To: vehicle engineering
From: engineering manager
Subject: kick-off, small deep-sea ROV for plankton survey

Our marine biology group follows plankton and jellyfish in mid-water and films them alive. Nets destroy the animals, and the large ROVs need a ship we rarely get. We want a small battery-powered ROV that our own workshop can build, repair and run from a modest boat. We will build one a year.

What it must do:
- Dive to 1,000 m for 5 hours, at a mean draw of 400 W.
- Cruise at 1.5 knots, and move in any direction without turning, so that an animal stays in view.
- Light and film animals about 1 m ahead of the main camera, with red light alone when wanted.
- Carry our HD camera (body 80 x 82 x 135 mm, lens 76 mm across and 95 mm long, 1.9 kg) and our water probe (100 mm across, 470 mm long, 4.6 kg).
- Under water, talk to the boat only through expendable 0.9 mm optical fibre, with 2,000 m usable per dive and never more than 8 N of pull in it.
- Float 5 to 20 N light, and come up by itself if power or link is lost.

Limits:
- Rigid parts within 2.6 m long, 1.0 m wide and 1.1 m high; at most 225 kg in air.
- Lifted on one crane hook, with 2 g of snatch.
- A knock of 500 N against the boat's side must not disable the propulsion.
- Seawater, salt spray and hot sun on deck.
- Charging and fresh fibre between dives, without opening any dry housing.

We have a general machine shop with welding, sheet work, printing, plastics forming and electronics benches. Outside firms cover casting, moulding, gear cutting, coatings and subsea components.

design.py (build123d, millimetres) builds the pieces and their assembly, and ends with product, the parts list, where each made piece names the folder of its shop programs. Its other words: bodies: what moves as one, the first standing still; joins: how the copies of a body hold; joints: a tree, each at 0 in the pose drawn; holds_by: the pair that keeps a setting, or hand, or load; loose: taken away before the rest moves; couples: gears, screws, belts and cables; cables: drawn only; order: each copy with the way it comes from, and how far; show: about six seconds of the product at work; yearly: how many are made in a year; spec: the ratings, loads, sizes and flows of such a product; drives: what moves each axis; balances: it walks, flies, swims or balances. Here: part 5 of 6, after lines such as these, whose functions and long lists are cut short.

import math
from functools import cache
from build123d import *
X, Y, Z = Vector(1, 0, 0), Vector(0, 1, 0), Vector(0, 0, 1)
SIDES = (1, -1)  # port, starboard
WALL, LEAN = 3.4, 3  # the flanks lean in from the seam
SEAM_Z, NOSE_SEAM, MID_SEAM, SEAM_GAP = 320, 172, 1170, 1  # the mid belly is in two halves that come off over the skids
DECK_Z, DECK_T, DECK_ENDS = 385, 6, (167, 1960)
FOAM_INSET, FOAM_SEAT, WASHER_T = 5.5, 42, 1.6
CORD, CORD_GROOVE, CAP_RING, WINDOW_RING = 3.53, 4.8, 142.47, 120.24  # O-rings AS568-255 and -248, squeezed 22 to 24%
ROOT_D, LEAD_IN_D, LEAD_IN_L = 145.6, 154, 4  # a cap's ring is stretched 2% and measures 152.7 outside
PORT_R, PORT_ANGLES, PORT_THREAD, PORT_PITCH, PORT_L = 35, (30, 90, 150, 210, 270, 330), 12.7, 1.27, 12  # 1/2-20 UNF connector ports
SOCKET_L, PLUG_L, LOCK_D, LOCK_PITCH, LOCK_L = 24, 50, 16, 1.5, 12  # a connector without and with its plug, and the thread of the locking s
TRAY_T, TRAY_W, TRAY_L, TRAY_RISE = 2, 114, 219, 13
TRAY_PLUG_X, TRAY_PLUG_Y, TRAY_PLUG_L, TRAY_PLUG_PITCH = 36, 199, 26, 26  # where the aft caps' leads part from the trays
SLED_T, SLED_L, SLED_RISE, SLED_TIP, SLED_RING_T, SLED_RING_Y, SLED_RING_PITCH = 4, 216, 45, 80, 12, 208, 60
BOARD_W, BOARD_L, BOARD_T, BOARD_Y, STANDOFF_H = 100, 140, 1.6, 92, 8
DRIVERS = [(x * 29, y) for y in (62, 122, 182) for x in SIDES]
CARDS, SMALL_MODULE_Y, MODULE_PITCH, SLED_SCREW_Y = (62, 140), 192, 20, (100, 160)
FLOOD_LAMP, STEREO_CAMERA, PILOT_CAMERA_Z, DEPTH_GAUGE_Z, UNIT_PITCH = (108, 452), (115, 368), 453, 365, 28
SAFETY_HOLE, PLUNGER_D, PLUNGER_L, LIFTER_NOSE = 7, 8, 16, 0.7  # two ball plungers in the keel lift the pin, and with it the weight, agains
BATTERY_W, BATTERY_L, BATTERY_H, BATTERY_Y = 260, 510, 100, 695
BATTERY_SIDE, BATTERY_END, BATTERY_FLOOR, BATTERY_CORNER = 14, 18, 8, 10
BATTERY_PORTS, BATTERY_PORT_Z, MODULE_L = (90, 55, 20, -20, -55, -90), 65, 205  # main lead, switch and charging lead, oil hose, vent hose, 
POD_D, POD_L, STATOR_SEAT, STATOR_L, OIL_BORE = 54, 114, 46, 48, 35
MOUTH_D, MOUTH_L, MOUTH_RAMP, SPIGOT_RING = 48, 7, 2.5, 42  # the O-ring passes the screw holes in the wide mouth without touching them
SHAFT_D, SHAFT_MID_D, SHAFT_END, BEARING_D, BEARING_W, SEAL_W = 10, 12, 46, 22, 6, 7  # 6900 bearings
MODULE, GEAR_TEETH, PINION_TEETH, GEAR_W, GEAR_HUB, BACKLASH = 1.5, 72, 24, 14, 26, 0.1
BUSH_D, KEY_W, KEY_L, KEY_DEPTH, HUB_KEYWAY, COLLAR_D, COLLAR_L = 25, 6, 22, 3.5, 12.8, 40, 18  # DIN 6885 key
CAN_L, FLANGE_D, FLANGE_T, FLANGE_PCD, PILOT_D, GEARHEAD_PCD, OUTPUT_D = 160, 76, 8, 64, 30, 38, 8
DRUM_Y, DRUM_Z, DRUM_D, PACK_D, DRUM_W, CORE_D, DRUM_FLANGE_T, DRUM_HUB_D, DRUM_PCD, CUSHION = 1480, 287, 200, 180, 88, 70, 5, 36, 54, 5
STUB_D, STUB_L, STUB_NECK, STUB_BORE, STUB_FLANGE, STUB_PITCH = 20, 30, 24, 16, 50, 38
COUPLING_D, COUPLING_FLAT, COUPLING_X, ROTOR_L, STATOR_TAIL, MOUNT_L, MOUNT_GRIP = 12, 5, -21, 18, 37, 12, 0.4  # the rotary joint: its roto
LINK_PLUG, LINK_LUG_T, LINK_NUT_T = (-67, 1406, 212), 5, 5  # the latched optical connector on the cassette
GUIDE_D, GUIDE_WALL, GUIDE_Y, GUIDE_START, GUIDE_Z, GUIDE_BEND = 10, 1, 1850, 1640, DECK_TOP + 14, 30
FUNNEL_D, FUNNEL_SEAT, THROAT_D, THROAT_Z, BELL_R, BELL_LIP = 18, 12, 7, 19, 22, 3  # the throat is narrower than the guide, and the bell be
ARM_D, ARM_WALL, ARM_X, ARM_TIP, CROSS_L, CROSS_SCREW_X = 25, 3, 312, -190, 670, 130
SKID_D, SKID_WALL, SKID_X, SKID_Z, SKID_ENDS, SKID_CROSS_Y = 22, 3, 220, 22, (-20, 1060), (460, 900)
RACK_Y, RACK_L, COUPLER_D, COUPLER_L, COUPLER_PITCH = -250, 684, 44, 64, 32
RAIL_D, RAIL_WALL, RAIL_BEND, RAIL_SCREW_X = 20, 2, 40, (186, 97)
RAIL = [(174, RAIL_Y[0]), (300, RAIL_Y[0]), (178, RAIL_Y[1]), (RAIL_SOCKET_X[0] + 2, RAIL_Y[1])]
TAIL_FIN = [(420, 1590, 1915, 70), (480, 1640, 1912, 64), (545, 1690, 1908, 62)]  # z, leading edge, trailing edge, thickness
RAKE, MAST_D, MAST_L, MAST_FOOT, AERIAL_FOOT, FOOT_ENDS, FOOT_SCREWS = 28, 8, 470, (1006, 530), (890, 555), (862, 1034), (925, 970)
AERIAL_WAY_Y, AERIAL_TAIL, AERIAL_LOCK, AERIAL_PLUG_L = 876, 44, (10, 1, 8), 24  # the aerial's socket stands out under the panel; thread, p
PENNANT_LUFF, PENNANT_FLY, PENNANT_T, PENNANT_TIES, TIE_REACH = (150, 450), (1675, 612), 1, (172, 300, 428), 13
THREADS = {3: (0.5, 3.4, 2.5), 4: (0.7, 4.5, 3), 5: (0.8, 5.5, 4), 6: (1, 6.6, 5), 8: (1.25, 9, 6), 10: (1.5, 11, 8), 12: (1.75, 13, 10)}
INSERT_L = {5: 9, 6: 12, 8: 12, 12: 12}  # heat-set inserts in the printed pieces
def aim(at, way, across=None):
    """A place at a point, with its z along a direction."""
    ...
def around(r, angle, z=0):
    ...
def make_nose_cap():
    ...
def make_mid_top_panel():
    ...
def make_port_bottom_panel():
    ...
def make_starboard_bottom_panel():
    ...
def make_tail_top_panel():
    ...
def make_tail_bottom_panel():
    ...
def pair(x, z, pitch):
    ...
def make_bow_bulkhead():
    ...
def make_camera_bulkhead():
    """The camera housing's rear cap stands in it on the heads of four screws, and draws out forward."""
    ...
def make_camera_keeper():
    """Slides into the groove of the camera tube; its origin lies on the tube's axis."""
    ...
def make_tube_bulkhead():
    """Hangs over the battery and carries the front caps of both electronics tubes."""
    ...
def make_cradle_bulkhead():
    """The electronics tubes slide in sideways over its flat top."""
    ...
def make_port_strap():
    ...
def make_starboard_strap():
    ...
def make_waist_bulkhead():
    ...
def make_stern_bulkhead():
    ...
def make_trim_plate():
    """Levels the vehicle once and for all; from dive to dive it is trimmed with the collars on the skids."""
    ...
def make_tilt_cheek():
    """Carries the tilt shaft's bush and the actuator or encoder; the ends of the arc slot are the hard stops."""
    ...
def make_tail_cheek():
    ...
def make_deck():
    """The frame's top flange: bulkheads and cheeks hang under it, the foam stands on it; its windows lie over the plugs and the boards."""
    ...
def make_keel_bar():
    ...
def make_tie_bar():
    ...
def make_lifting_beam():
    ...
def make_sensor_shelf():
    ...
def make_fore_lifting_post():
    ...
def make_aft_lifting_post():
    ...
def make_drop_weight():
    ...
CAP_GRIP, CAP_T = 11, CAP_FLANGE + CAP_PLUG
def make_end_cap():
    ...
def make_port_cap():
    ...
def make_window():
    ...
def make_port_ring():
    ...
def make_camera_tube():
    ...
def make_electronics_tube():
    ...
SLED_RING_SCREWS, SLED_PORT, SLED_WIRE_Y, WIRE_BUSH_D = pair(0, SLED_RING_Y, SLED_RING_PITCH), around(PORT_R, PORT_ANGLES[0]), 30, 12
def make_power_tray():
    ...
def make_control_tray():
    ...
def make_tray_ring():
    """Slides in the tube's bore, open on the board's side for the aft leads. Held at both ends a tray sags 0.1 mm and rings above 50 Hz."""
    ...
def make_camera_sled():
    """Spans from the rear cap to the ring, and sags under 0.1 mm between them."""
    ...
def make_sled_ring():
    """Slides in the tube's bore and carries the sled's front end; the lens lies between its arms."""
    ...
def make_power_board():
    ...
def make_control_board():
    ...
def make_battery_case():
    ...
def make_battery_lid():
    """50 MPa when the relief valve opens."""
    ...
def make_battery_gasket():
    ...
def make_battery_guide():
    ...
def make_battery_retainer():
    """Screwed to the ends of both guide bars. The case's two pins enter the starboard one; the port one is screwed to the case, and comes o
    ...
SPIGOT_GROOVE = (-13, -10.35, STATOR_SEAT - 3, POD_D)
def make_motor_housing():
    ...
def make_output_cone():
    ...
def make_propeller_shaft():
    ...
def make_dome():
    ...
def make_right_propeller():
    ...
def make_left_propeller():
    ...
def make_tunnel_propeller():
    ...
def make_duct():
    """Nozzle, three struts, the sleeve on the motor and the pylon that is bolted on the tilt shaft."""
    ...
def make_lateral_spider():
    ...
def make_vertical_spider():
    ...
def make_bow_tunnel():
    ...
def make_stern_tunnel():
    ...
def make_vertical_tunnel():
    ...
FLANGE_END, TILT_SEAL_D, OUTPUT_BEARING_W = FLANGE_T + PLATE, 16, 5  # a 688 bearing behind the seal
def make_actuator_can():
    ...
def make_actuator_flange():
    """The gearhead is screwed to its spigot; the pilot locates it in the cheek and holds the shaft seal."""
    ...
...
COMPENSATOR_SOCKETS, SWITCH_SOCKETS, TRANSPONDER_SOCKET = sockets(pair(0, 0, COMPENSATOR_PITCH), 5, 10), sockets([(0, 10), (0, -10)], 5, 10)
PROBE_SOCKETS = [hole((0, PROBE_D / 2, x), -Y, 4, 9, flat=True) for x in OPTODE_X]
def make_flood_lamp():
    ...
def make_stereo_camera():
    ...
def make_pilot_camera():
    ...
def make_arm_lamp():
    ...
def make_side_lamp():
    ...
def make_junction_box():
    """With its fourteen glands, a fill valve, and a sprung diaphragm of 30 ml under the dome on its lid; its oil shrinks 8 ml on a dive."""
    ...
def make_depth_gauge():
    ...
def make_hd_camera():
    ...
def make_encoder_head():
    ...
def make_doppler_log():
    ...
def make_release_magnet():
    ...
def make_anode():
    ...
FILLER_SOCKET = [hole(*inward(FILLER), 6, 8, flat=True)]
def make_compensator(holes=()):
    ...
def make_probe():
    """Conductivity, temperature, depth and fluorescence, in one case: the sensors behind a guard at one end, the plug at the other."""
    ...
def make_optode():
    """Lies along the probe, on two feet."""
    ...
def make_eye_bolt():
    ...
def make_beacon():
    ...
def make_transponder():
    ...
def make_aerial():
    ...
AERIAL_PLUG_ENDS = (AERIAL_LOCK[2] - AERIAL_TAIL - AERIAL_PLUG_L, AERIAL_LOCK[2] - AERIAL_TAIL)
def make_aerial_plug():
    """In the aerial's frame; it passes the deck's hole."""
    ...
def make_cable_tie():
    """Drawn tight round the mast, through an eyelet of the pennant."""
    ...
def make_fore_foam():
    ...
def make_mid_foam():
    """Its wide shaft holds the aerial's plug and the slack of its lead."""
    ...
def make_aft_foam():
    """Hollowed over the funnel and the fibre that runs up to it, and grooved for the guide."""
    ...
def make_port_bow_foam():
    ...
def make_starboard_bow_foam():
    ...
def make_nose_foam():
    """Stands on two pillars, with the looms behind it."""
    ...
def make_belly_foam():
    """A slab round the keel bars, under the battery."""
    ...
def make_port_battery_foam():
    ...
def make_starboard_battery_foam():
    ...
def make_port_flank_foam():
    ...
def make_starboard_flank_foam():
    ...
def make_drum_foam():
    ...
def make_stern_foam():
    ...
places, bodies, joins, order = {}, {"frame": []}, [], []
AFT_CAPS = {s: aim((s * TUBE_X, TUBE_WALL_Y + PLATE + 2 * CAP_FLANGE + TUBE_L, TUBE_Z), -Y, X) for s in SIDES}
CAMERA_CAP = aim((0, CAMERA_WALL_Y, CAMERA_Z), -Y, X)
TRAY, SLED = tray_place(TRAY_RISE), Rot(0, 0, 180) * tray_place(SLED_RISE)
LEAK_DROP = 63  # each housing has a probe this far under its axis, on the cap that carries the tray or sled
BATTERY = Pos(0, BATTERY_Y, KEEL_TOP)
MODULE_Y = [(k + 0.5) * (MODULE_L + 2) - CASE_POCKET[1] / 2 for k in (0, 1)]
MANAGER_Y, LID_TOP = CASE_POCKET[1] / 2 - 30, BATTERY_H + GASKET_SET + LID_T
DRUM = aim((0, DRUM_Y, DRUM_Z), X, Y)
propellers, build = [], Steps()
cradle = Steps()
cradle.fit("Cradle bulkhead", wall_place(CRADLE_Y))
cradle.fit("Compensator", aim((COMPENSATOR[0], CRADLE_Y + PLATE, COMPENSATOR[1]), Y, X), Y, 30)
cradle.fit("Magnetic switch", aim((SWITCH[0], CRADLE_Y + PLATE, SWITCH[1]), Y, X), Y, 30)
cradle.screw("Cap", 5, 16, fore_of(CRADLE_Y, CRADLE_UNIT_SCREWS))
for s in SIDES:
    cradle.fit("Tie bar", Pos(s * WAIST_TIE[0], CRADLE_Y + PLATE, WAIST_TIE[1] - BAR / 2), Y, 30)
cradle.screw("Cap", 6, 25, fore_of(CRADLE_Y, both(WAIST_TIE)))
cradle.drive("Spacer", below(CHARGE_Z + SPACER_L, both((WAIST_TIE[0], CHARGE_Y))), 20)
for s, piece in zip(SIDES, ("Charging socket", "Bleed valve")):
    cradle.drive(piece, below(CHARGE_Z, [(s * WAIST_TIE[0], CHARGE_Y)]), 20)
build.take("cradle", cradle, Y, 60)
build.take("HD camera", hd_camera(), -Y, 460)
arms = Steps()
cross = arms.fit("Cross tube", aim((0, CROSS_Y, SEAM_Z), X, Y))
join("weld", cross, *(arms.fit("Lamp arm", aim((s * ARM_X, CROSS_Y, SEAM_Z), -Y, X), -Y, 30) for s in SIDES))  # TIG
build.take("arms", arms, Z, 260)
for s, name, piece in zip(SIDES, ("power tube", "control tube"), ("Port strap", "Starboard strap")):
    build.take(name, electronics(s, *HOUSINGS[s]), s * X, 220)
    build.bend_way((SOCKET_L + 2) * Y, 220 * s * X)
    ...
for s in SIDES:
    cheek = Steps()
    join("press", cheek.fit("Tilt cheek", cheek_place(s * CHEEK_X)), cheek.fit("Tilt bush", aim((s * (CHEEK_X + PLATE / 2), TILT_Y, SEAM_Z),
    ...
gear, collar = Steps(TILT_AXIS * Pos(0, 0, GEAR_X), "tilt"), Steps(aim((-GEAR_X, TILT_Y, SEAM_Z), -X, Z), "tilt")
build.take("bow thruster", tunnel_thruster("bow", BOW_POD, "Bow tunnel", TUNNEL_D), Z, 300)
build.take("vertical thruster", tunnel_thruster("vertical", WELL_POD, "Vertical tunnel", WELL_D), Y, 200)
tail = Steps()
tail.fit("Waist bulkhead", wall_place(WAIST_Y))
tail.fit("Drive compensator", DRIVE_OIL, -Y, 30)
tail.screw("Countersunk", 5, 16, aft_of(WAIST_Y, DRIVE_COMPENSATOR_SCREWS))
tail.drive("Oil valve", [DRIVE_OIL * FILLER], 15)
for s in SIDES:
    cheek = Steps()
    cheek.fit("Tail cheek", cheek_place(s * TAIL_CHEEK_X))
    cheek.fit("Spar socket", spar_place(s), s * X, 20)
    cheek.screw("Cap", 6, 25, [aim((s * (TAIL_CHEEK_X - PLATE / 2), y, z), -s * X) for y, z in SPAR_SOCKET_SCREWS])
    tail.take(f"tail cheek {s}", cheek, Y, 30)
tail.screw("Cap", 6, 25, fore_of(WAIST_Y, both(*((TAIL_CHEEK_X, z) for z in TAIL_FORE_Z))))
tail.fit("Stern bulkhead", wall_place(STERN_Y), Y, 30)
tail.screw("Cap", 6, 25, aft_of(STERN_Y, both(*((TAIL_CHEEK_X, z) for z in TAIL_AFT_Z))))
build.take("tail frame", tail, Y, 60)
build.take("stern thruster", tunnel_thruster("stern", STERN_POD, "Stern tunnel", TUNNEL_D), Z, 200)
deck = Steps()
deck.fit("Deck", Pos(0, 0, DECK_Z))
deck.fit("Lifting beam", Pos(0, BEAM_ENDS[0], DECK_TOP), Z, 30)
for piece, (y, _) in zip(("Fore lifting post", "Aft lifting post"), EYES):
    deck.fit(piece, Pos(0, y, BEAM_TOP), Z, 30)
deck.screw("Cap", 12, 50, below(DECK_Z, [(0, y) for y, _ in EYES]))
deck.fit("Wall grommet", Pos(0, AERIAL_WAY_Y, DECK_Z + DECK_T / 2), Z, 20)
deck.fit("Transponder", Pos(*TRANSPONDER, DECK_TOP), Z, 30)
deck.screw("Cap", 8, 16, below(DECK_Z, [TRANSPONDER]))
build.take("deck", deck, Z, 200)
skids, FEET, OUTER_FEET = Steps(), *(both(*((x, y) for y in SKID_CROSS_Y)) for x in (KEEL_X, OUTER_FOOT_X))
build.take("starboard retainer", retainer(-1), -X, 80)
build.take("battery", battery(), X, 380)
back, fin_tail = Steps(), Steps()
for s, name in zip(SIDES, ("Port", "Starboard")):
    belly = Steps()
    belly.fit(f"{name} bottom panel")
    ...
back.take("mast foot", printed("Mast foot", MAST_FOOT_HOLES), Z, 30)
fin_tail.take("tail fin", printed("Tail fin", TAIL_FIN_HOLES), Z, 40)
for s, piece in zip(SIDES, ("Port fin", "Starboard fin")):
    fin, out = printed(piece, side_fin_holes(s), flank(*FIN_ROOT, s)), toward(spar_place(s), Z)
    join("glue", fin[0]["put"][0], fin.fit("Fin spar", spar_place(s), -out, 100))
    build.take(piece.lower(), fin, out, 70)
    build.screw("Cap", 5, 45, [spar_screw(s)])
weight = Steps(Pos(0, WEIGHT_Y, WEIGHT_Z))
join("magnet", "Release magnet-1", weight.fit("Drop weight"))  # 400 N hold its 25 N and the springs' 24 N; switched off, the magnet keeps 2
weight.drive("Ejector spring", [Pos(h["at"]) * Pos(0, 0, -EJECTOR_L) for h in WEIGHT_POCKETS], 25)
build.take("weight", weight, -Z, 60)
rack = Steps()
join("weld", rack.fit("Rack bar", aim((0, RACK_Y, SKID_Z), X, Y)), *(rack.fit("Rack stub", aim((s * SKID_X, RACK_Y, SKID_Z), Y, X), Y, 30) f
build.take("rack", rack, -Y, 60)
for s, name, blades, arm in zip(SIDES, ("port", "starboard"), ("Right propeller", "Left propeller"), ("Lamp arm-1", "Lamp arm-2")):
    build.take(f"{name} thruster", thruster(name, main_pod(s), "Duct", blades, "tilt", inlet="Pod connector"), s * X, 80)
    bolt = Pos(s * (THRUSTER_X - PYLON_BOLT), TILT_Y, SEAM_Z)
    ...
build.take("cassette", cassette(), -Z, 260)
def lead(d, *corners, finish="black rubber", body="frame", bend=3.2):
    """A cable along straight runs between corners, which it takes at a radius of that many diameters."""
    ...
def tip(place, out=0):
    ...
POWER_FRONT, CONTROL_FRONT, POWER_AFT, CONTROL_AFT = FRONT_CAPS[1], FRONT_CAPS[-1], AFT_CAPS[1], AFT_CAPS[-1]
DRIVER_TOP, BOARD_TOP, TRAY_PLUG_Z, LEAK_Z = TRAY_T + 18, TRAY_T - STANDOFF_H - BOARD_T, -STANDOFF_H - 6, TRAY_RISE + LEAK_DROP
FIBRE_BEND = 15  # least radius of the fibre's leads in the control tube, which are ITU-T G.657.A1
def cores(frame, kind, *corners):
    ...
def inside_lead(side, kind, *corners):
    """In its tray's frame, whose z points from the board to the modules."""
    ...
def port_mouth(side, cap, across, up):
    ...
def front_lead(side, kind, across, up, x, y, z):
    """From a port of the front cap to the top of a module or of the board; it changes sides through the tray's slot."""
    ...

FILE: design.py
def aft_lead(side, kind, across, up, edge, x, y, z):
    """From a port of the aft cap, in a slack loop over the small module, into the tray connector at that edge; and on from there to the board, or round the tray's edge to a module."""
    port, socket = port_mouth(side, AFT_CAPS[side], across, up), Vector(edge * TRAY_PLUG_X, TRAY_PLUG_Y, TRAY_PLUG_Z)
    turn, fore = (port.Y + TRAY_L) / 2, TRAY_PLUG_Y - TRAY_PLUG_L
    inside_lead(side, kind, port + Y * (CAP_T - 12), (port.X, turn, port.Z), (0.4 * port.X, turn, -50), (0.4 * port.X, fore - 10, -50), (socket.X, fore - 10, -40), (socket.X, turn, -40), (socket.X, turn, socket.Z), socket + Y * TRAY_PLUG_L / 2)
    way = [(x, y, z - 18)] if z < 0 else [(edge * 64, fore, socket.Z), (edge * 64, fore, z + 14), (x, y, z + 14)]
    inside_lead(side, kind, socket - Y * TRAY_PLUG_L / 2, (socket.X, fore, socket.Z), *way, (x, y, z))


def fibre_lead(across, up, x, y):
    """The way of an aft lead to the optical link, in wide sweeps: its slack loop turns over the small module and back into the tray connector."""
    port, socket = port_mouth(-1, CONTROL_AFT, across, up), Vector(TRAY_PLUG_X, TRAY_PLUG_Y, TRAY_PLUG_Z)
    sweep, boot = 2 * FIBRE_BEND + 1, Y * (TRAY_PLUG_L / 2 - 1)
    behind, aft, fore = TRAY_L + 1, socket.Y + TRAY_PLUG_L / 2 + FIBRE_BEND, socket.Y - TRAY_PLUG_L / 2 - FIBRE_BEND
    inner, outer, loop, level = socket.X - sweep, socket.X + sweep, socket.Z - sweep, DRIVER_TOP + FIBRE_BEND + 2
    inside_lead(-1, "fibre", port + Y * (CAP_T - 12), (port.X, behind, port.Z), (inner, behind, loop), (inner, fore - FIBRE_BEND, loop), (socket.X, fore - FIBRE_BEND, loop), (socket.X, aft, loop), (socket.X, aft, socket.Z), socket + boot)
    inside_lead(-1, "fibre", socket - boot, (socket.X, fore, socket.Z), (outer, fore, socket.Z), (outer, fore, level), (x, y, level), (x, y, DRIVER_TOP))


def over(side, kind, start, end, z):
    """Between two plugs on the same side of a tray."""
    level = z + math.copysign(12, z)
    inside_lead(side, kind, (*start, z), (*start, level), (*end, level), (*end, z))


def round_edge(side, kind, x, y, to_x, to_y):
    """From a plug on the board to the side of a module."""
    edge = math.copysign(64, x)
    inside_lead(side, kind, (x, y, BOARD_TOP - 4), (edge, y, BOARD_TOP - 4), (edge, to_y, 11), (to_x, to_y, 11))


# Power tube
for (x, y), key in zip(DRIVERS, ((-1, -1), (0, -1), (-1, 1), (0, 1))):
    front_lead(1, "motor", *key, x, y, DRIVER_TOP)
front_lead(1, "pair", 0, -1, DRIVERS[1][0] - 12, DRIVERS[1][1], DRIVER_TOP)  # tilt brake
for (x, y), up in zip(DRIVERS[4:], SIDES):
    aft_lead(1, "motor", 1, up, -1, x, y, DRIVER_TOP)
for x, y in DRIVERS:
    round_edge(1, "pair", math.copysign(44, x), BOARD_Y + (y - 122) * 0.4, math.copysign(54, x), y)
round_edge(1, "data", 38, 144, 54, 144)  # the drivers' bus, from J13
BUS = [(0.4 * DRIVERS[k][0], DRIVERS[k][1]) for k in (2, 4, 5, 3, 1, 0)]
for (x0, y0), (x1, y1) in zip(BUS, BUS[1:]):
    over(1, "data", (x0, y0 + 8), (x1, y1 - 8), DRIVER_TOP)
for kind, up, x in (("battery", -1, 0), ("data", 1, 30), ("pair", 1, -23)):
    aft_lead(1, kind, 0, up, 1, x, 154, BOARD_TOP)
for up, x, y in ((-1, 43, 44), (1, -43, 44), (-1, 43, 130)):
    front_lead(1, "pair", 1, up, x, y, BOARD_TOP)  # arm lamps, side lamps, floods

# Control tube
for kind, x in (("data", -18), ("pair", -34)):
    aft_lead(-1, kind, 0, 1, -1, x, 154, BOARD_TOP)
fibre_lead(-1, 1, 30, CARDS[1])
aft_lead(-1, "coax", -1, -1, 1, 30, CARDS[0], DRIVER_TOP)  # aerial
for key, x in (((0, -1), 0), ((1, -1), -16)):
    front_lead(-1, "coax", *key, x, CARDS[1], DRIVER_TOP)  # HD camera and video trunk
for kind, key, x in (("pair", (-1, -1), -5), ("data", (-1, -1), 3), ("data", (-1, 1), 25), ("pair", (0, -1), -23), ("data", (0, -1), -19)):
    front_lead(-1, kind, *key, x, 32, BOARD_TOP)  # sensor trunk, encoder, and the HD camera's 12 V and leak probe
over(-1, "data", (-34, CARDS[1] - 26), (-34, CARDS[0] + 26), DRIVER_TOP)  # Ethernet
for y, plug_y in zip(CARDS, (76, 112)):
    for kind, shift in (("pair", 0), ("data", -5)):
        round_edge(-1, kind, 44, plug_y + shift, 48, y + shift)

# Both tubes: converter, attitude sensor and leak probes; and the camera housing
for side, kind, x, y in ((1, "pair", -34, 154), (1, "pair", -43, 134), (-1, "data", 28, 154)):
    inside_lead(side, kind, (math.copysign(13, x), SMALL_MODULE_Y - 18, -9), (x, SMALL_MODULE_Y - 24, -12), (x, y, BOARD_TOP - 12), (x, y, BOARD_TOP))
for side, x, y in ((1, 19, 144), (-1, -44, 72)):
    inside_lead(side, "pair", (x, y, BOARD_TOP), (x, y, BOARD_TOP - 14), (-16, 16, BOARD_TOP - 14), (-16, 16, LEAK_Z), (0, 3, LEAK_Z))
CAMERA_PORT = Vector(SLED_PORT.X, 12 - CAP_T, SLED_RISE - SLED_PORT.Y)
for kind, shift in (("coax", 2 * Z), ("pair", -1.2 * Z)):
    cores(CAMERA_CAP * SLED, kind, CAMERA_PORT + shift, (CAMERA_PORT.X, 60, (CAMERA_PORT + shift).Z))
cores(CAMERA_CAP * SLED, "pair", CAMERA_PORT - 2.5 * Z, (CAMERA_PORT.X, SLED_WIRE_Y, CAMERA_PORT.Z - 2.5), (CAMERA_PORT.X, SLED_WIRE_Y, -12), (0, 18, SLED_RISE - LEAK_DROP), (0, 3, SLED_RISE - LEAK_DROP))

# Battery
lead(6, *((BATTERY * Pos(BATTERY_PORTS[3], y, z)).position for y, z in ((BATTERY_L / 2 - 12, BATTERY_PORT_Z), (MANAGER_Y + 10, BATTERY_PORT_Z), (MANAGER_Y + 10, BATTERY_H))), finish="clear")  # the vent draws from just under the lid
for x in (60, -60):
    lead(5, *((BATTERY * Pos(p)).position for p in ((x, MODULE_Y[x > 0], BATTERY_FLOOR + 82), (x, MODULE_Y[x > 0] + 15, BATTERY_FLOOR + 87), (x, MANAGER_Y - 10, BATTERY_FLOOR + 87), (x, MANAGER_Y - 10, BATTERY_FLOOR + 36))), finish="red plastic")
lead(5, *((BATTERY * Pos(0, MODULE_Y[k > 0] - k * back, BATTERY_FLOOR + z)).position for k, back, z in ((-1, 60, 82), (-1, 75, 87), (1, 75, 87), (1, 60, 82))))  # the two modules in series
for x, finish in ((port + 2.2 * k, finish) for port in BATTERY_PORTS[:2] for k, finish in zip(SIDES, ("red plastic", "black plastic"))):
    lead(4, *((BATTERY * Pos(p)).position for p in ((x, MANAGER_Y + 8, BATTERY_FLOOR + 36), (x, MANAGER_Y + 8, BATTERY_PORT_Z), (x, BATTERY_L / 2 - 12, BATTERY_PORT_Z))), finish=finish)

# The tether: from the rotor through the core to the winding, and off the drum through the guide and its two bells
lead(0.9, *((DRUM * Pos(p)).position for p in ((0, 0, COUPLING_X + ROTOR_L), (0, 0, PIGTAIL_Z + 2), (-CORE_D / 2, 0, PIGTAIL_Z + 2))), finish="white plastic", body="drum", bend=16)
lead(0.9, (0, DRUM_Y - 18, DRUM_Z + PACK_D / 2 - 1.5), (0, GUIDE_START + FUNNEL_SEAT - THROAT_Z, GUIDE_Z), GUIDE[1], (0, GUIDE_Y, 640), (0, 1790, 740), (0, 1780, 905), finish="white plastic", bend=GUIDE_BEND / 0.9)
# Stays of the mast, tag-line loops with their hitches, and a lashing
lead(5, tip(MAST * Pos(0, MAST_D / 2, 0), 122), (0, TAIL_FIN[-1][1] + 6, TAIL_FIN[-1][0] - 2), finish="stainless steel")
lead(3, tip(MAST * Pos(0, MAST_D / 2, 0), 50), (0, 1635, 470), finish="stainless steel")
lead(3, (-PENNANT_T, PENNANT_FLY[0] - 14, PENNANT_FLY[1] + 4), (-10, 1725, TAIL_FIN[-1][0]), finish="white plastic")
lead(10, (ARM_X + 16, 200, SEAM_Z), (470, 200, 343), (540, 205, 396), (500, 215, 418), (355, 290, 362), (ARM_X + 8, 330, SEAM_Z + 14), finish="white plastic", bend=8)
lead(10, (-203, 1700, SEAM_Z - 6), (-280, 1660, 300), (-352, 1720, 392), (-352, 1740, 468), (-296, 1740, 400), (-255, 1740, 305), (-198, 1745, SEAM_Z - 6), finish="white plastic", bend=8)
RAIL_RUN = (Vector(RAIL[2]) - Vector(RAIL[1])).normalized()
for d, start, turns in ((ARM_D, aim((ARM_X, 200, SEAM_Z), -Y, X), 3), (RAIL_D, Rot(0, 180, 0) * aim(Vector(RAIL[2]) - 118 * RAIL_RUN - SEAM_Z * Z, RAIL_RUN, Z), 4)):
    lead(10, *(tip(start * Pos(around((d / 2 + 5) / math.cos(math.pi / 6), 60 * k, 10 * k / 6))) for k in range(6 * turns + 1)), finish="white plastic")
lead(10, *((45 + k * 3.5, RACK_Y + around(24, 90 * k).X, SKID_Z + around(24, 90 * k).Y) for k in range(14)), finish="#3f9fe0 plastic")
lead(10, (52, RACK_Y, SKID_Z + 16), (30, RACK_Y, 88), (-28, RACK_Y, 85), (-38, RACK_Y, 52), finish="#3f9fe0 plastic")


def copies(piece, shape):
    return [place * shape for place in places[piece]]


if __name__ == "__main__":
    assembly = Compound(children=[
        *copies("Keel bar", make_keel_bar()),  # Keel bar
        *copies("Camera bulkhead", make_camera_bulkhead()),  # Camera bulkhead
        *copies("Bow bulkhead", make_bow_bulkhead()),  # Bow bulkhead
        *copies("Cradle bulkhead", make_cradle_bulkhead()),  # Cradle bulkhead
        *copies("Compensator", make_compensator()),  # Compensator
        *copies("Magnetic switch", block(18, 36, 20, SWITCH_SOCKETS)),  # Magnetic switch
        *copies("Cap screw M5x16", make_screw("Cap", 5, 16)),  # Cap screw M5x16
        *copies("Tie bar", make_tie_bar()),  # Tie bar
        *copies("Cap screw M6x25", make_screw("Cap", 6, 25)),  # Cap screw M6x25
        *copies("Spacer", make_spacer()),  # Spacer
        *copies("Charging socket", make_charging_socket()),  # Charging socket
        *copies("Bleed valve", make_bleed_valve()),  # Bleed valve
        *copies("Countersunk screw M6x35", make_screw("Countersunk", 6, 35)),  # Countersunk screw M6x35
        *copies("Sensor shelf", make_sensor_shelf()),  # Sensor shelf
        *copies("Cap screw M6x20", make_screw("Cap", 6, 20)),  # Cap screw M6x20
        *copies("Doppler log", make_doppler_log()),  # Doppler log
        *copies("Release magnet", make_release_magnet()),  # Release magnet
        *copies("Cap screw M5x10", make_screw("Cap", 5, 10)),  # Cap screw M5x10
        *copies("Flood lamp", make_flood_lamp()),  # Flood lamp
        *copies("Stereo camera", make_stereo_camera()),  # Stereo camera
        *copies("Pilot camera", make_pilot_camera()),  # Pilot camera
        *copies("Junction box", make_junction_box()),  # Junction box
        *copies("Depth gauge", make_depth_gauge()),  # Depth gauge
        *copies("Anode", make_anode()),  # Anode
        *copies("Cap screw M6x16", make_screw("Cap", 6, 16)),  # Cap screw M6x16
        *copies("End cap", make_end_cap()),  # End cap
        *copies("Cap O-ring", make_o_ring(ROOT_D, CORD)),  # Cap O-ring
        *copies("Connector", make_connector()),  # Connector
        *copies("Power connector", make_connector()),  # Power connector
        *copies("Coax connector", make_connector()),  # Coax connector
        *copies("Optical connector", make_connector()),  # Optical connector
        *copies("Connector nut", make_connector_nut()),  # Connector nut
        *copies("Connector plug", make_connector_plug()),  # Connector plug
        *copies("Power connector plug", make_connector_plug()),  # Power connector plug
        *copies("Coax connector plug", make_connector_plug()),  # Coax connector plug
        *copies("Optical connector plug", make_connector_plug()),  # Optical connector plug
        *copies("Anode plug", make_anode_plug()),  # Anode plug
        *copies("Port plug", make_port_plug()),  # Port plug
        *copies("Camera sled", make_camera_sled()),  # Camera sled
        *copies("Wire bush", make_wire_bush()),  # Wire bush
        *copies("Sled ring", make_sled_ring()),  # Sled ring
        *copies("Cap screw M4x12", make_screw("Cap", 4, 12)),  # Cap screw M4x12
        *copies("Button screw M4x16", make_screw("Button", 4, 16)),  # Button screw M4x16
        *copies("Cap screw M4x10", make_screw("Cap", 4, 10)),  # Cap screw M4x10
        *copies("HD camera", make_hd_camera()),  # HD camera
        *copies("Button screw M6x12", make_screw("Button", 6, 12)),  # Button screw M6x12
        *copies("Cap screw M6x10", make_screw("Cap", 6, 10)),  # Cap screw M6x10
        *copies("Camera tube", make_camera_tube()),  # Camera tube
        *copies("Cap screw M4x20", make_screw("Cap", 4, 20)),  # Cap screw M4x20
        *copies("Port cap", make_port_cap()),  # Port cap
        *copies("Window O-ring", make_o_ring(WINDOW_RING, CORD)),  # Window O-ring
        *copies("Window", make_window()),  # Window
        *copies("Port ring", make_port_ring()),  # Port ring
        *copies("Camera keeper", make_camera_keeper()),  # Camera keeper
        *copies("Nose foam", make_nose_foam()),  # Nose foam
        *copies("Battery case", make_battery_case()),  # Battery case
        *copies("Cell module", block(226, MODULE_L, 82, corner=BATTERY_CORNER)),  # Cell module
        *copies("Battery manager", block(200, 44, 36)),  # Battery manager
        *copies("Hose nipple", make_hose_nipple()),  # Hose nipple
        *copies("Battery gasket", make_battery_gasket()),  # Battery gasket
        *copies("Battery lid", make_battery_lid()),  # Battery lid
        *copies("Button screw M5x20", make_screw("Button", 5, 20)),  # Button screw M5x20
        *copies("Relief valve", make_relief_valve()),  # Relief valve
        *copies("Battery guide", make_battery_guide()),  # Battery guide
        *copies("Battery retainer", make_battery_retainer()),  # Battery retainer
        *copies("Port battery foam", make_port_battery_foam()),  # Port battery foam
        *copies("Starboard battery foam", make_starboard_battery_foam()),  # Starboard battery foam
        *copies("Button screw M5x16", make_screw("Button", 5, 16)),  # Button screw M5x16
        *copies("Cross tube", make_cross_tube()),  # Cross tube
        *copies("Lamp arm", make_lamp_arm()),  # Lamp arm
        *copies("Arm yoke", make_arm_yoke()),  # Arm yoke
        *copies("Countersunk screw M6x40", make_screw("Countersunk", 6, 40)),  # Countersunk screw M6x40
        *copies("Tube bulkhead", make_tube_bulkhead()),  # Tube bulkhead
        *copies("Power tray", make_power_tray()),  # Power tray
        *copies("Standoff", make_ring(4.2, 3, STANDOFF_H)),  # Standoff
        *copies("Converter", block(50, 26, 14, MODULE_SOCKETS)),  # Converter
        *copies("Button screw M3x6", make_screw("Button", 3, 6)),  # Button screw M3x6
        *copies("Motor driver", block(50, 56, 18, MODULE_SOCKETS)),  # Motor driver
        *copies("Power board", make_power_board()),  # Power board
        *copies("Tray connector", make_tray_connector()),  # Tray connector
        *copies("Tray ring", make_tray_ring()),  # Tray ring
        *copies("Button screw M3x10", make_screw("Button", 3, 10)),  # Button screw M3x10
        *copies("Electronics tube", make_electronics_tube()),  # Electronics tube
        *copies("Control tray", make_control_tray()),  # Control tray
        *copies("Leak probe", block(20, 10, 3)),  # Leak probe
        *copies("Attitude sensor", block(50, 26, 14, MODULE_SOCKETS)),  # Attitude sensor
        *copies("Computer", block(96, 72, 18, MODULE_SOCKETS)),  # Computer
        *copies("Optical link", block(96, 72, 18, MODULE_SOCKETS)),  # Optical link
        *copies("Control board", make_control_board()),  # Control board
        *copies("Port strap", make_port_strap()),  # Port strap
        *copies("Starboard strap", make_starboard_strap()),  # Starboard strap
        *copies("Tilt cheek", make_tilt_cheek()),  # Tilt cheek
        *copies("Tilt bush", make_tilt_bush()),  # Tilt bush
        *copies("Actuator flange", make_actuator_flange()),  # Actuator flange
        *copies("Spigot O-ring", make_o_ring(SPIGOT_GROOVE[2], 2)),  # Spigot O-ring
        *copies("Bearing 688 inner ring", make_ring(10.6, OUTPUT_D, OUTPUT_BEARING_W)),  # Bearing 688 inner ring
        *copies("Bearing 688 outer ring", make_ring(TILT_SEAL_D, 11, OUTPUT_BEARING_W)),  # Bearing 688 outer ring
        *copies("Actuator seal", make_shaft_seal(OUTPUT_D, TILT_SEAL_D)),  # Actuator seal
        *copies("Tilt gearmotor", make_tilt_gearmotor()),  # Tilt gearmotor
        *copies("Tilt output", make_tilt_output()),  # Tilt output
        *copies("Cap screw M3x10", make_screw("Cap", 3, 10)),  # Cap screw M3x10
        *copies("Actuator can", make_actuator_can()),  # Actuator can
        *copies("Countersunk screw M3x8", make_screw("Countersunk", 3, 8)),  # Countersunk screw M3x8
        *copies("Gland", make_gland()),  # Gland
        *copies("Oil valve", make_oil_valve()),  # Oil valve
        *copies("Hose elbow", make_hose_elbow()),  # Hose elbow
        *copies("Diaphragm", make_diaphragm()),  # Diaphragm
        *copies("Diaphragm spring", make_diaphragm_spring()),  # Diaphragm spring
        *copies("Dome", make_dome()),  # Dome
        *copies("Cap screw M3x25", make_screw("Cap", 3, 25)),  # Cap screw M3x25
        *copies("Tilt pinion", make_tilt_pinion()),  # Tilt pinion
        *copies("Set screw M5x8", make_screw("Set", 5, 8)),  # Set screw M5x8
        *copies("Encoder head", make_encoder_head()),  # Encoder head
        *copies("Tilt shaft", make_tilt_shaft()),  # Tilt shaft
        *copies("Key", make_key()),  # Key
        *copies("Tilt gear", make_tilt_gear()),  # Tilt gear
        *copies("Stop pin", make_dowel(6, 26)),  # Stop pin
        *copies("Set screw M5x10", make_screw("Set", 5, 10)),  # Set screw M5x10
        *copies("Encoder collar", make_encoder_collar()),  # Encoder collar
        *copies("Encoder ring", make_ring(54, COLLAR_D, 6)),  # Encoder ring
        *copies("Set screw M4x8", make_screw("Set", 4, 8)),  # Set screw M4x8
        *copies("Propeller shaft", make_propeller_shaft()),  # Propeller shaft
        *copies("Motor rotor", make_ring(26, SHAFT_MID_D + 0.06, STATOR_L - 6)),  # Motor rotor
        *copies("Bearing 6900 inner ring", make_ring(13.8, SHAFT_D, BEARING_W)),  # Bearing 6900 inner ring
        *copies("Bearing 6900 outer ring", make_ring(BEARING_D, 14.4, BEARING_W)),  # Bearing 6900 outer ring
        *copies("Output cone", make_output_cone()),  # Output cone
        *copies("Shaft seal", make_shaft_seal(SHAFT_D, BEARING_D)),  # Shaft seal
        *copies("Motor housing", make_motor_housing()),  # Motor housing
        *copies("Motor stator", make_ring(STATOR_SEAT - 0.08, 27, STATOR_L)),  # Motor stator
        *copies("Pod anode", make_pod_anode()),  # Pod anode
        *copies("Set screw M4x6", make_screw("Set", 4, 6)),  # Set screw M4x6
        *copies("Lateral spider", make_lateral_spider()),  # Lateral spider
        *copies("Insert M5", make_insert(5)),  # Insert M5
        *copies("Button screw M4x10", make_screw("Button", 4, 10)),  # Button screw M4x10
        *copies("Drive pin", make_dowel(3, 18)),  # Drive pin
        *copies("Tunnel propeller", make_tunnel_propeller()),  # Tunnel propeller
        *copies("Cap screw M4x16", make_screw("Cap", 4, 16)),  # Cap screw M4x16
        *copies("Bow tunnel", make_bow_tunnel()),  # Bow tunnel
        *copies("Wall grommet", make_grommet(DECK_T)),  # Wall grommet
        *copies("Vertical spider", make_vertical_spider()),  # Vertical spider
        *copies("Right propeller", make_right_propeller()),  # Right propeller
        *copies("Vertical tunnel", make_vertical_tunnel()),  # Vertical tunnel
        *copies("Waist bulkhead", make_waist_bulkhead()),  # Waist bulkhead
        *copies("Drive compensator", make_compensator(FILLER_SOCKET)),  # Drive compensator
        *copies("Countersunk screw M5x16", make_screw("Countersunk", 5, 16)),  # Countersunk screw M5x16
        *copies("Tail cheek", make_tail_cheek()),  # Tail cheek
        *copies("Spar socket", make_spar_socket()),  # Spar socket
        *copies("Stern bulkhead", make_stern_bulkhead()),  # Stern bulkhead
        *copies("Cap screw M5x25", make_screw("Cap", 5, 25)),  # Cap screw M5x25
        *copies("Drum core", make_drum_core()),  # Drum core
        *copies("Drum cradle", make_drum_cradle()),  # Drum cradle
        *copies("Coupling bush", make_ring(STUB_BORE + MOUNT_GRIP, COUPLING_D - MOUNT_GRIP, MOUNT_L)),  # Coupling bush
        *copies("Set screw M5x12", make_screw("Set", 5, 12)),  # Set screw M5x12
        *copies("Drum cushion", make_drum_cushion()),  # Drum cushion
        *copies("Fibre winding", make_ring(PACK_D, CORE_D + 2 * CUSHION, DRUM_W)),  # Fibre winding
        *copies("Drum flange", make_drum_flange()),  # Drum flange
        *copies("Countersunk screw M4x16", make_screw("Countersunk", 4, 16)),  # Countersunk screw M4x16
        *copies("Drum stub", make_drum_stub()),  # Drum stub
        *copies("Drag plunger", make_drag_plunger()),  # Drag plunger
        *copies("Button screw M5x12", make_screw("Button", 5, 12)),  # Button screw M5x12
        *copies("Coupling stator", make_dowel(COUPLING_D, STATOR_TAIL)),  # Coupling stator
        *copies("Coupling rotor", make_coupling_rotor()),  # Coupling rotor
        *copies("Stern tunnel", make_stern_tunnel()),  # Stern tunnel
        *copies("Trim plate", make_trim_plate()),  # Trim plate
        *copies("Deck", make_deck()),  # Deck
        *copies("Lifting beam", make_lifting_beam()),  # Lifting beam
        *copies("Fore lifting post", make_fore_lifting_post()),  # Fore lifting post
        *copies("Aft lifting post", make_aft_lifting_post()),  # Aft lifting post
        *copies("Cap screw M12x50", make_screw("Cap", 12, 50)),  # Cap screw M12x50
        *copies("Transponder", make_transponder()),  # Transponder
        *copies("Cap screw M8x16", make_screw("Cap", 8, 16)),  # Cap screw M8x16
        *copies("Guide holder", make_guide_holder()),  # Guide holder
        *copies("Countersunk screw M6x20", make_screw("Countersunk", 6, 20)),  # Countersunk screw M6x20
        *copies("Cap screw M6x45", make_screw("Cap", 6, 45)),  # Cap screw M6x45
        *copies("Countersunk screw M5x20", make_screw("Countersunk", 5, 20)),  # Countersunk screw M5x20
        *copies("Fibre guide", make_fibre_guide()),  # Fibre guide
        *copies("Fibre funnel", make_fibre_funnel()),  # Fibre funnel
        *copies("Funnel holder", make_funnel_holder()),  # Funnel holder
        *copies("Port bow foam", make_port_bow_foam()),  # Port bow foam
        *copies("Starboard bow foam", make_starboard_bow_foam()),  # Starboard bow foam
        *copies("Port flank foam", make_port_flank_foam()),  # Port flank foam
        *copies("Starboard flank foam", make_starboard_flank_foam()),  # Starboard flank foam
        *copies("Rail socket", make_rail_socket()),  # Rail socket
        *copies("Aft rail", make_aft_rail()),  # Aft rail
        *copies("Cap screw M6x30", make_screw("Cap", 6, 30)),  # Cap screw M6x30
        *copies("Drum foam", make_drum_foam()),  # Drum foam
        *copies("Stern foam", make_stern_foam()),  # Stern foam
        *copies("Fore foam", make_fore_foam()),  # Fore foam
        *copies("Wide washer M6", make_ring(18, 6.4, WASHER_T)),  # Wide washer M6
        *copies("Cap screw M6x50", make_screw("Cap", 6, 50)),  # Cap screw M6x50
        *copies("Mid foam", make_mid_foam()),  # Mid foam
        *copies("Aft foam", make_aft_foam()),  # Aft foam
        *copies("Belly foam", make_belly_foam()),  # Belly foam
        *copies("Port bottom panel", make_port_bottom_panel()),  # Port bottom panel
        *copies("Starboard bottom panel", make_starboard_bottom_panel()),  # Starboard bottom panel
        *copies("Port bracket", make_port_bracket()),  # Port bracket
        *copies("Lock nut M5", make_lock_nut(5)),  # Lock nut M5
        *copies("Side lamp", make_side_lamp()),  # Side lamp
        *copies("Button screw M5x10", make_screw("Button", 5, 10)),  # Button screw M5x10
        *copies("Starboard bracket", make_starboard_bracket()),  # Starboard bracket
        *copies("Tail bottom panel", make_tail_bottom_panel()),  # Tail bottom panel
        *copies("Port fin", make_port_fin()),  # Port fin
        *copies("Starboard fin", make_starboard_fin()),  # Starboard fin
        *copies("Fin spar", make_fin_spar()),  # Fin spar
        *copies("Mid top panel", make_mid_top_panel()),  # Mid top panel
        *copies("Mast foot", make_mast_foot()),  # Mast foot
        *copies("Insert M8", make_insert(8)),  # Insert M8
        *copies("Insert M12", make_insert(12)),  # Insert M12
        *copies("Tail top panel", make_tail_top_panel()),  # Tail top panel
        *copies("Tail fin", make_tail_fin()),  # Tail fin
        *copies("Panel grommet", make_grommet(WALL)),  # Panel grommet
        *copies("Nose cap", make_nose_cap()),  # Nose cap

        *copies("Drop weight", make_drop_weight()),  # Drop weight
        *copies("Ejector spring", make_ejector_spring()),  # Ejector spring
        *copies("Safety pin", make_safety_pin()),  # Safety pin
        *copies("Lifting plunger", make_lifting_plunger()),  # Lifting plunger
        *copies("Eye bolt", make_eye_bolt()),  # Eye bolt
        *copies("Beacon", make_beacon()),  # Beacon
        *copies("Skid", make_skid()),  # Skid
        *copies("Skid cross tube", make_skid_cross_tube()),  # Skid cross tube
        *copies("Skid spacer", make_skid_spacer()),  # Skid spacer
        *copies("Foot", make_foot()),  # Foot
        *copies("Cap screw M6x80", make_screw("Cap", 6, 80)),  # Cap screw M6x80
        *copies("Button screw M6x14", make_screw("Button", 6, 14)),  # Button screw M6x14
        *copies("Ballast half", make_ballast_half()),  # Ballast half
        *copies("Rack bar", make_rack_bar()),  # Rack bar
        *copies("Rack stub", make_rack_stub()),  # Rack stub
        *copies("Skid sleeve", make_skid_sleeve()),  # Skid sleeve
        *copies("Cap screw M5x45", make_screw("Cap", 5, 45)),  # Cap screw M5x45
        *copies("Probe saddle", make_probe_saddle()),  # Probe saddle
        *copies("Cap screw M6x40", make_screw("Cap", 6, 40)),  # Cap screw M6x40
        *copies("Probe", make_probe()),  # Probe
        *copies("Optode", make_optode()),  # Optode
        *copies("Duct", make_duct()),  # Duct
        *copies("Pod connector", make_pod_connector()),  # Pod connector
        *copies("Lock nut M6", make_lock_nut(6)),  # Lock nut M6
        *copies("Thruster guard", make_thruster_guard()),  # Thruster guard
        *copies("Tube plug", make_tube_plug()),  # Tube plug
        *copies("Cap screw M5x35", make_screw("Cap", 5, 35)),  # Cap screw M5x35
        *copies("Button screw M5x30", make_screw("Button", 5, 30)),  # Button screw M5x30
        *copies("Port arm clamp", make_port_arm_clamp()),  # Port arm clamp
        *copies("Cap screw M5x30", make_screw("Cap", 5, 30)),  # Cap screw M5x30
        *copies("Lamp holder", make_lamp_holder()),  # Lamp holder
        *copies("Insert M6", make_insert(6)),  # Insert M6
        *copies("Arm lamp", make_arm_lamp()),  # Arm lamp
        *copies("Cranked bar", make_cranked_bar()),  # Cranked bar
        *copies("Arm plug", make_arm_plug()),  # Arm plug
        *copies("Left propeller", make_left_propeller()),  # Left propeller
        *copies("Starboard arm clamp", make_starboard_arm_clamp()),  # Starboard arm clamp
        *copies("Aerial", make_aerial()),  # Aerial
        *copies("Aerial plug", make_aerial_plug()),  # Aerial plug
        *copies("Mast", make_mast()),  # Mast
        *copies("Mast cap", make_mast_cap()),  # Mast cap
        *copies("Pennant", make_pennant()),  # Pennant
        *copies("Cable tie", make_cable_tie()),  # Cable tie
    ])


def made(material, finish, *names):
    return {name: {"folder": name.lower().replace(" ", "_"), "material": material, "finish": finish} for name in names}


def bought(what, grams=None, finish=None, holes=(), stud=None, lock=None, **more):
    """holes: its tapped holes; stud: diameter, pitch and length of the thread that it is screwed in by; lock: its half of a connector's locking thread."""
    threads = [{"male": False, "d": h["d"], "pitch": THREADS[h["d"]][0], "from": h["at"], "to": list(Vector(h["at"]) + Vector(h["along"]) * h["depth"])} for h in holes]
    threads += [{"male": True, "d": stud[0], "pitch": stud[1], "from": [0, 0, 0], "to": [0, 0, -stud[2]]}] if stud else []
    threads += [{"male": lock == "male", "d": LOCK_D, "pitch": LOCK_PITCH, "from": [0, 0, SOCKET_L - LOCK_L], "to": [0, 0, SOCKET_L]}] if lock else []
    return {"bought": what, **{key: value for key, value in (("grams", grams), ("finish", finish), ("threads", threads)) if value}, **more}


ALUMINIUM, STAINLESS, ACETAL = "aluminium 6061-T6", "stainless steel 316", "acetal (POM)"
RED, WHITE, BLACK = "#7c2b27 paint", "white paint", "black anodised aluminium"
FOAM, PORT_STUD = "syntactic foam block, 1000 m, 0.385 kg/l, machined by its supplier", (PORT_THREAD, PORT_PITCH, PORT_L)
GEARMOTOR, COUPLING = "brushless motor 48 V 40 W with planetary gearbox 100:1, holding brake and 316 output shaft, for oil", "fibre-optic rotary joint, single mode, pressure compensated, with pigtails"
CONNECTORS = {"Connector": "12 contacts, 300 V 10 A", "Power connector": "2 contacts, 300 V 50 A", "Coax connector": "3 coaxial and 3 plain contacts, 60 V 5 A", "Optical connector": "one single-mode fibre"}
AERIAL_THREAD = {"d": AERIAL_LOCK[0], "pitch": AERIAL_LOCK[1], "from": [0, 0, -AERIAL_TAIL], "to": [0, 0, AERIAL_PLUG_ENDS[1]]}
PROPELLER_TORQUE, PROPELLER_RPM = 0.6, 1590  # 100 W
TILT_RATIO = GEAR_TEETH / PINION_TEETH

product = {
    "name": "1 deep-sea plankton survey ROV",
    "yearly": 1,
    "pieces": {
        **made("ABS", RED, "Nose cap", "Mid top panel", "Port bottom panel", "Starboard bottom panel", "Tail top panel", "Tail bottom panel"),
        **made("PA12", RED, "Tail fin", "Port fin", "Starboard fin", "Drum cradle"),
        **made("PA12", "white plastic", "Duct", "Lamp holder", "Mast foot", "Skid spacer", "Foot", "Funnel holder", "Guide holder"),
        **made("PA12", "black plastic", "Right propeller", "Left propeller", "Tunnel propeller", "Lateral spider", "Vertical spider"),
        **made(ALUMINIUM, "anodised aluminium", "Bow bulkhead", "Camera bulkhead", "Tube bulkhead", "Cradle bulkhead", "Waist bulkhead", "Stern bulkhead", "Tilt cheek", "Tail cheek", "Deck", "Keel bar", "Tie bar",
               "Lifting beam", "Arm yoke", "Battery lid", "Port ring", "Sensor shelf", "Fore lifting post", "Aft lifting post", "Port cap", "Actuator flange", "Actuator can", "Encoder collar", "Motor housing", "Output cone",
               "Port strap", "Starboard strap", "Camera keeper", "Spar socket", "Rail socket", "Battery guide", "Battery retainer"),
        **made(ALUMINIUM, BLACK, "End cap", "Camera tube", "Electronics tube", "Fibre funnel"),
        **made(ALUMINIUM, WHITE, "Cross tube", "Lamp arm", "Skid", "Skid cross tube", "Rack bar", "Rack stub"),
        **made(STAINLESS, WHITE, "Aft rail"),
        **made("stainless steel 2205", "black paint", "Thruster guard"),  # duplex: springs back from a knock that would bend 316
        **made("aluminium 5052-H32", "aluminium", "Power tray", "Control tray", "Camera sled"),
        **made("aluminium 5052-H32", WHITE, "Port bracket", "Starboard bracket"),
        **made(STAINLESS, "stainless steel", "Propeller shaft", "Tilt shaft", "Tilt pinion", "Drum stub", "Fibre guide", "Trim plate", "Fin spar"),
        **made(ACETAL, "white plastic", "Dome", "Tilt bush", "Tilt gear", "Drum core", "Drum flange", "Skid sleeve", "Port arm clamp", "Starboard arm clamp", "Sled ring", "Tray ring"),
        **made("ABS", "white plastic", "Tube plug", "Arm plug", "Mast cap"),
        **made(ACETAL, "black plastic", "Cranked bar", "Probe saddle"),
        **made("PVC", "dark grey plastic", "Bow tunnel", "Stern tunnel", "Vertical tunnel", "Battery case"),
        **made("acrylic", "clear", "Window"),
        **made("rubber NBR", "black rubber", "Battery gasket"),
        **made("foam", "grey foam", "Drum cushion"),
        **made("fabric", "#e0508a fabric", "Pennant"),
        **made("mild steel S235", "zinc steel", "Drop weight"),
        **made("FR4", "green plastic", "Power board", "Control board"),
        **{name: bought(f"{HEADS[name.split()[0]]} {name.split()[-1]}", finish="stainless steel", material=STAINLESS) for name in places if " screw M" in name},
        **{f"Lock nut M{m}": bought(f"ISO7040 M{m}", finish="stainless steel", material=STAINLESS) for m in (5, 6)},
        **{f"Bearing {size} {ring} ring": bought(f"BEARING {size}") for size in (688, 6900) for ring in ("inner", "outer")},
        "Cap O-ring": bought(f"ORING {CAP_RING}x{CORD}", material="rubber NBR"),  # drawn stretched on its groove, like the spigot's
        "Window O-ring": bought(f"ORING {WINDOW_RING:g}x{CORD}", material="rubber NBR"),
        "Spigot O-ring": bought(f"ORING {SPIGOT_RING}x2", material="rubber NBR"),
        "Shaft seal": bought("rotary shaft seal 10 x 22 x 7 with garter spring, for 5 bar", 4, "black rubber", material="rubber NBR"),
        "Actuator seal": bought("rotary shaft seal 8 x 16 x 7 with garter spring, for 5 bar", 2, "black rubber", material="rubber NBR"),
        "Diaphragm": bought("rolling diaphragm 41, stroke 16, with moulded-in piston and stem", 6, "black rubber", material="rubber NBR"),
        "Diaphragm spring": bought("compression spring 1.6 x 20 x 58 free, 1.3 N/mm", 7, "stainless steel", material=STAINLESS),
        "Ejector spring": bought("compression spring 0.8 x 8 x 28 free, 1.2 N/mm", 1, "stainless steel", material=STAINLESS),
        "Safety pin": bought("detent pin 6 x 260 with knob", 85, "stainless steel", material=STAINLESS),
        "Drag plunger": bought("spring plunger M8 x 16 with acetal nose, 8 N, with locking patch", 5, "stainless steel", stud=(PLUNGER_D, THREADS[PLUNGER_D][0], PLUNGER_L), material=STAINLESS),
        "Lifting plunger": bought("ball plunger M8 x 16, heavy spring, 48 N, with locking patch", 5, "stainless steel", stud=(PLUNGER_D, THREADS[PLUNGER_D][0], PLUNGER_L), material=STAINLESS),
        "Ballast half": bought("half of a two-piece clamp collar 22 x 42 x 60", 228, "blackened steel", BALLAST_SOCKET, material=STAINLESS),
        "Spacer": bought("hexagon spacer M6 x 25, male and female", 28, "stainless steel", SPACER_SOCKET, (6, 1, 10), material=STAINLESS),
        "Drive pin": bought("ISO2338 3x18", material=STAINLESS),
        "Stop pin": bought("grooved pin ISO 8741 6 x 26", 6, "stainless steel", material=STAINLESS),
        "Key": bought("parallel key DIN 6885 A 6 x 6 x 22", 6, "stainless steel", material=STAINLESS),
        **{f"Insert M{m}": bought(f"INSERT M{m}x{length}", finish="stainless steel", material=STAINLESS) for m, length in INSERT_L.items()},
        "Standoff": bought("STANDOFF M3x8"),
        "Wide washer M6": bought("wide washer ISO 7093 M6", 3, "stainless steel", material=STAINLESS),
        "Eye bolt": bought("lifting eye bolt DIN 580 M12, 340 kg", 180, "stainless steel", stud=(12, 1.75, 20), material=STAINLESS),
        "Panel grommet": bought("split push-in grommet, hole 22, bore 8, for a 3.5 mm wall", 2, "black rubber", material="rubber NBR"),
        "Wall grommet": bought("split push-in grommet, hole 22, bore 8, for a 6 mm wall", 2, "black rubber", material="rubber NBR"),
        "Wire bush": bought("push-in grommet with one lip, hole 12, bore 9", 0.4, "black rubber", material="rubber NBR"),
        "Leak probe": bought("water-leak sensor pad with two contacts, 5 V", 1, "green plastic"),
        "Cable tie": bought("nylon cable tie 2.5 x 100", 0.3, "black plastic", material="PA6", flexible=True),
        "Anode": bought("zinc disc anode 50 x 16", 185, "zinc"),
        "Pod anode": bought("zinc ring anode 66 x 54 x 8", 62, "zinc", POD_ANODE_SOCKET),
        **{name: bought(f"subsea bulkhead connector 1/2-20 UNF with its O-ring, 1000 m, {ways}", 45, "stainless steel", stud=PORT_STUD, lock="male") for name, ways in CONNECTORS.items()},
        **{f"{name} plug": bought(f"moulded subsea cable plug with locking sleeve, 1000 m, {ways}", 20, "black rubber", lock="female") for name, ways in CONNECTORS.items()},
        "Connector nut": bought("thin nut 1/2-20 UNF for a bulkhead connector", 7, "stainless steel", material=STAINLESS, threads=[{"male": False, "d": PORT_THREAD, "pitch": PORT_PITCH, "from": [0, 0, 0], "to": [0, 0, LINK_NUT_T]}]),
        "Pod connector": bought("subsea bulkhead connector M10 x 1 with its O-ring and moulded plug, 8 contacts, 300 V 5 A", 25, "black rubber", stud=(10, 1, 7)),
        "Tray connector": bought("modular latching connector, socket and plug, with 50 A, signal, coaxial or fibre inserts", 18, "black plastic"),
        "Charging socket": bought("wet-mateable socket with dummy plug, on an M6 foot, 300 V 15 A", 60, "black rubber", stud=(6, 1, 10)),
        "Mast": bought("pultruded glass-fibre rod 8 x 470", 46, "white plastic"),
        "Port plug": bought("vent and blanking plug 1/2-20 UNF with O-ring", 28, "stainless steel", stud=PORT_STUD),
        "Anode plug": bought("blanking plug 1/2-20 UNF with O-ring and zinc anode 20 x 10", 48, "zinc", stud=PORT_STUD),
        "Hose nipple": bought("self-sealing hose coupling 1/2-20 UNF with O-ring", 30, "stainless steel", stud=PORT_STUD),
        "Relief valve": bought("pressure relief valve 1/2-20 UNF with O-ring, opens at 0.5 bar", 42, "stainless steel", stud=PORT_STUD),
        "Hose elbow": bought("swivel elbow M6 with O-ring, self-sealing, for 4 mm hose", 8, "stainless steel", stud=(6, 1, 6)),
        "Bleed valve": bought("bleed valve with hose barb and knurled knob, on an M6 foot", 35, "black plastic", stud=(6, 1, 10)),
        "Oil valve": bought("self-sealing oil fill and bleed valve M6 with O-ring and cap", 6, "stainless steel", stud=(6, 1, 6)),
        "Gland": bought("potted cable penetrator M10 x 1 with O-ring", 12, "stainless steel", stud=(10, 1, 7)),
        "Motor stator": bought("frameless brushless motor 46 x 48, 48 V 100 W, 0.6 N m, with Hall sensors", 340, "copper"),
        "Motor rotor": bought("frameless brushless motor 46 x 48, 48 V 100 W, 0.6 N m, with Hall sensors", 130, "steel"),
        "Tilt gearmotor": bought(GEARMOTOR, 520, "steel"),
        "Tilt output": bought(GEARMOTOR, 28, "stainless steel", material=STAINLESS),  # its end stands in the sea, outside the lip seal
        "Encoder ring": bought("magnet ring 54 x 40 x 6 for an absolute encoder", 40, "black plastic"),
        "Encoder head": bought("potted absolute magnetic encoder head, 12 V", 55, "black plastic", ENCODER_SOCKETS),
        "Cell module": bought("lithium-ion pouch module 6S, 22.2 V 50 Ah, pressure tolerant, with thermistors", 8000, "silver plastic"),
        "Battery manager": bought("battery protection and management unit 12S with 40 A main fuse, 15 A charge fuse, shunt and contactor, for oil", 480, "black plastic"),
        "Compensator": bought("spring-loaded oil compensator, 0.2 l, 0.3 bar", 480, "black plastic", COMPENSATOR_SOCKETS),
        "Drive compensator": bought("spring-loaded oil compensator, 0.2 l, 0.65 bar, with level scale and four hose barbs", 490, "black plastic", COMPENSATOR_SOCKETS + FILLER_SOCKET),
        "Magnetic switch": bought("potted latching reed switch, 60 V 1 A", 25, "black plastic", SWITCH_SOCKETS),
        "Motor driver": bought("field-oriented servo driver 48 V 5 A with RS-485 and brake output", 70, "aluminium", MODULE_SOCKETS),
        "Converter": bought("DC converter 48 V to 12 V 60 W", 45, "black plastic", MODULE_SOCKETS),
        "Computer": bought("single-board computer with Ethernet and radio, 12 V 6 W", 130, "aluminium", MODULE_SOCKETS),
        "Optical link": bought("fibre multiplexer 2.5 Gbit/s for one HD and three SD video channels, Ethernet and a stop contact, 12 V 6 W", 140, "aluminium", MODULE_SOCKETS),
        "Attitude sensor": bought("MEMS gyro and compass, 5 V", 25, "orange plastic", MODULE_SOCKETS),
        "HD camera": bought("three-chip HD camera with zoom lens, 12 V 12 W", 1900, "black plastic", CAMERA_SOCKETS),
        "Stereo camera": bought("subsea camera 50 x 98, 1000 m, 12 V 2 W", 330, BLACK, UNIT_SOCKETS),
        "Pilot camera": bought("subsea wide-angle camera 58 x 128, 1000 m, 12 V 3 W", 620, "stainless steel", UNIT_SOCKETS),
        "Flood lamp": bought("subsea red LED lamp 72 x 88, 1000 m, 48 V 20 W", 560, "#3a2230 paint", UNIT_SOCKETS),
        "Arm lamp": bought("subsea discharge lamp 52 x 115 with connector, 1000 m, 48 V 35 W", 430, "aluminium"),
        "Side lamp": bought("subsea LED lamp 52 x 70 with foot and connector, 1000 m, 48 V 20 W", 260, WHITE, sockets(pair(0, 0, UNIT_PITCH), 5, 8)),
        "Depth gauge": bought("subsea pressure transmitter 0 to 160 bar, 12 V", 170, "blackened steel", stud=(8, 1.25, 9)),
        "Junction box": bought("oil-filled junction box 124 x 64 x 50, 1000 m, with 30 ml compensator, fill valve and 14 glands", 720, "black plastic", JUNCTION_SOCKETS),
        "Doppler log": bought("Doppler velocity log, 1000 m, 12 V 4 W", 1100, "black plastic"),
        "Release magnet": bought("potted electric holding magnet 56 mm, 12 V 3 W, 400 N, with armature sensor", 680, "steel"),
        "Probe": bought("CTD and fluorescence probe 100 x 470 with connector, 1000 m, 12 V", 4600, "#23301f paint", PROBE_SOCKETS),
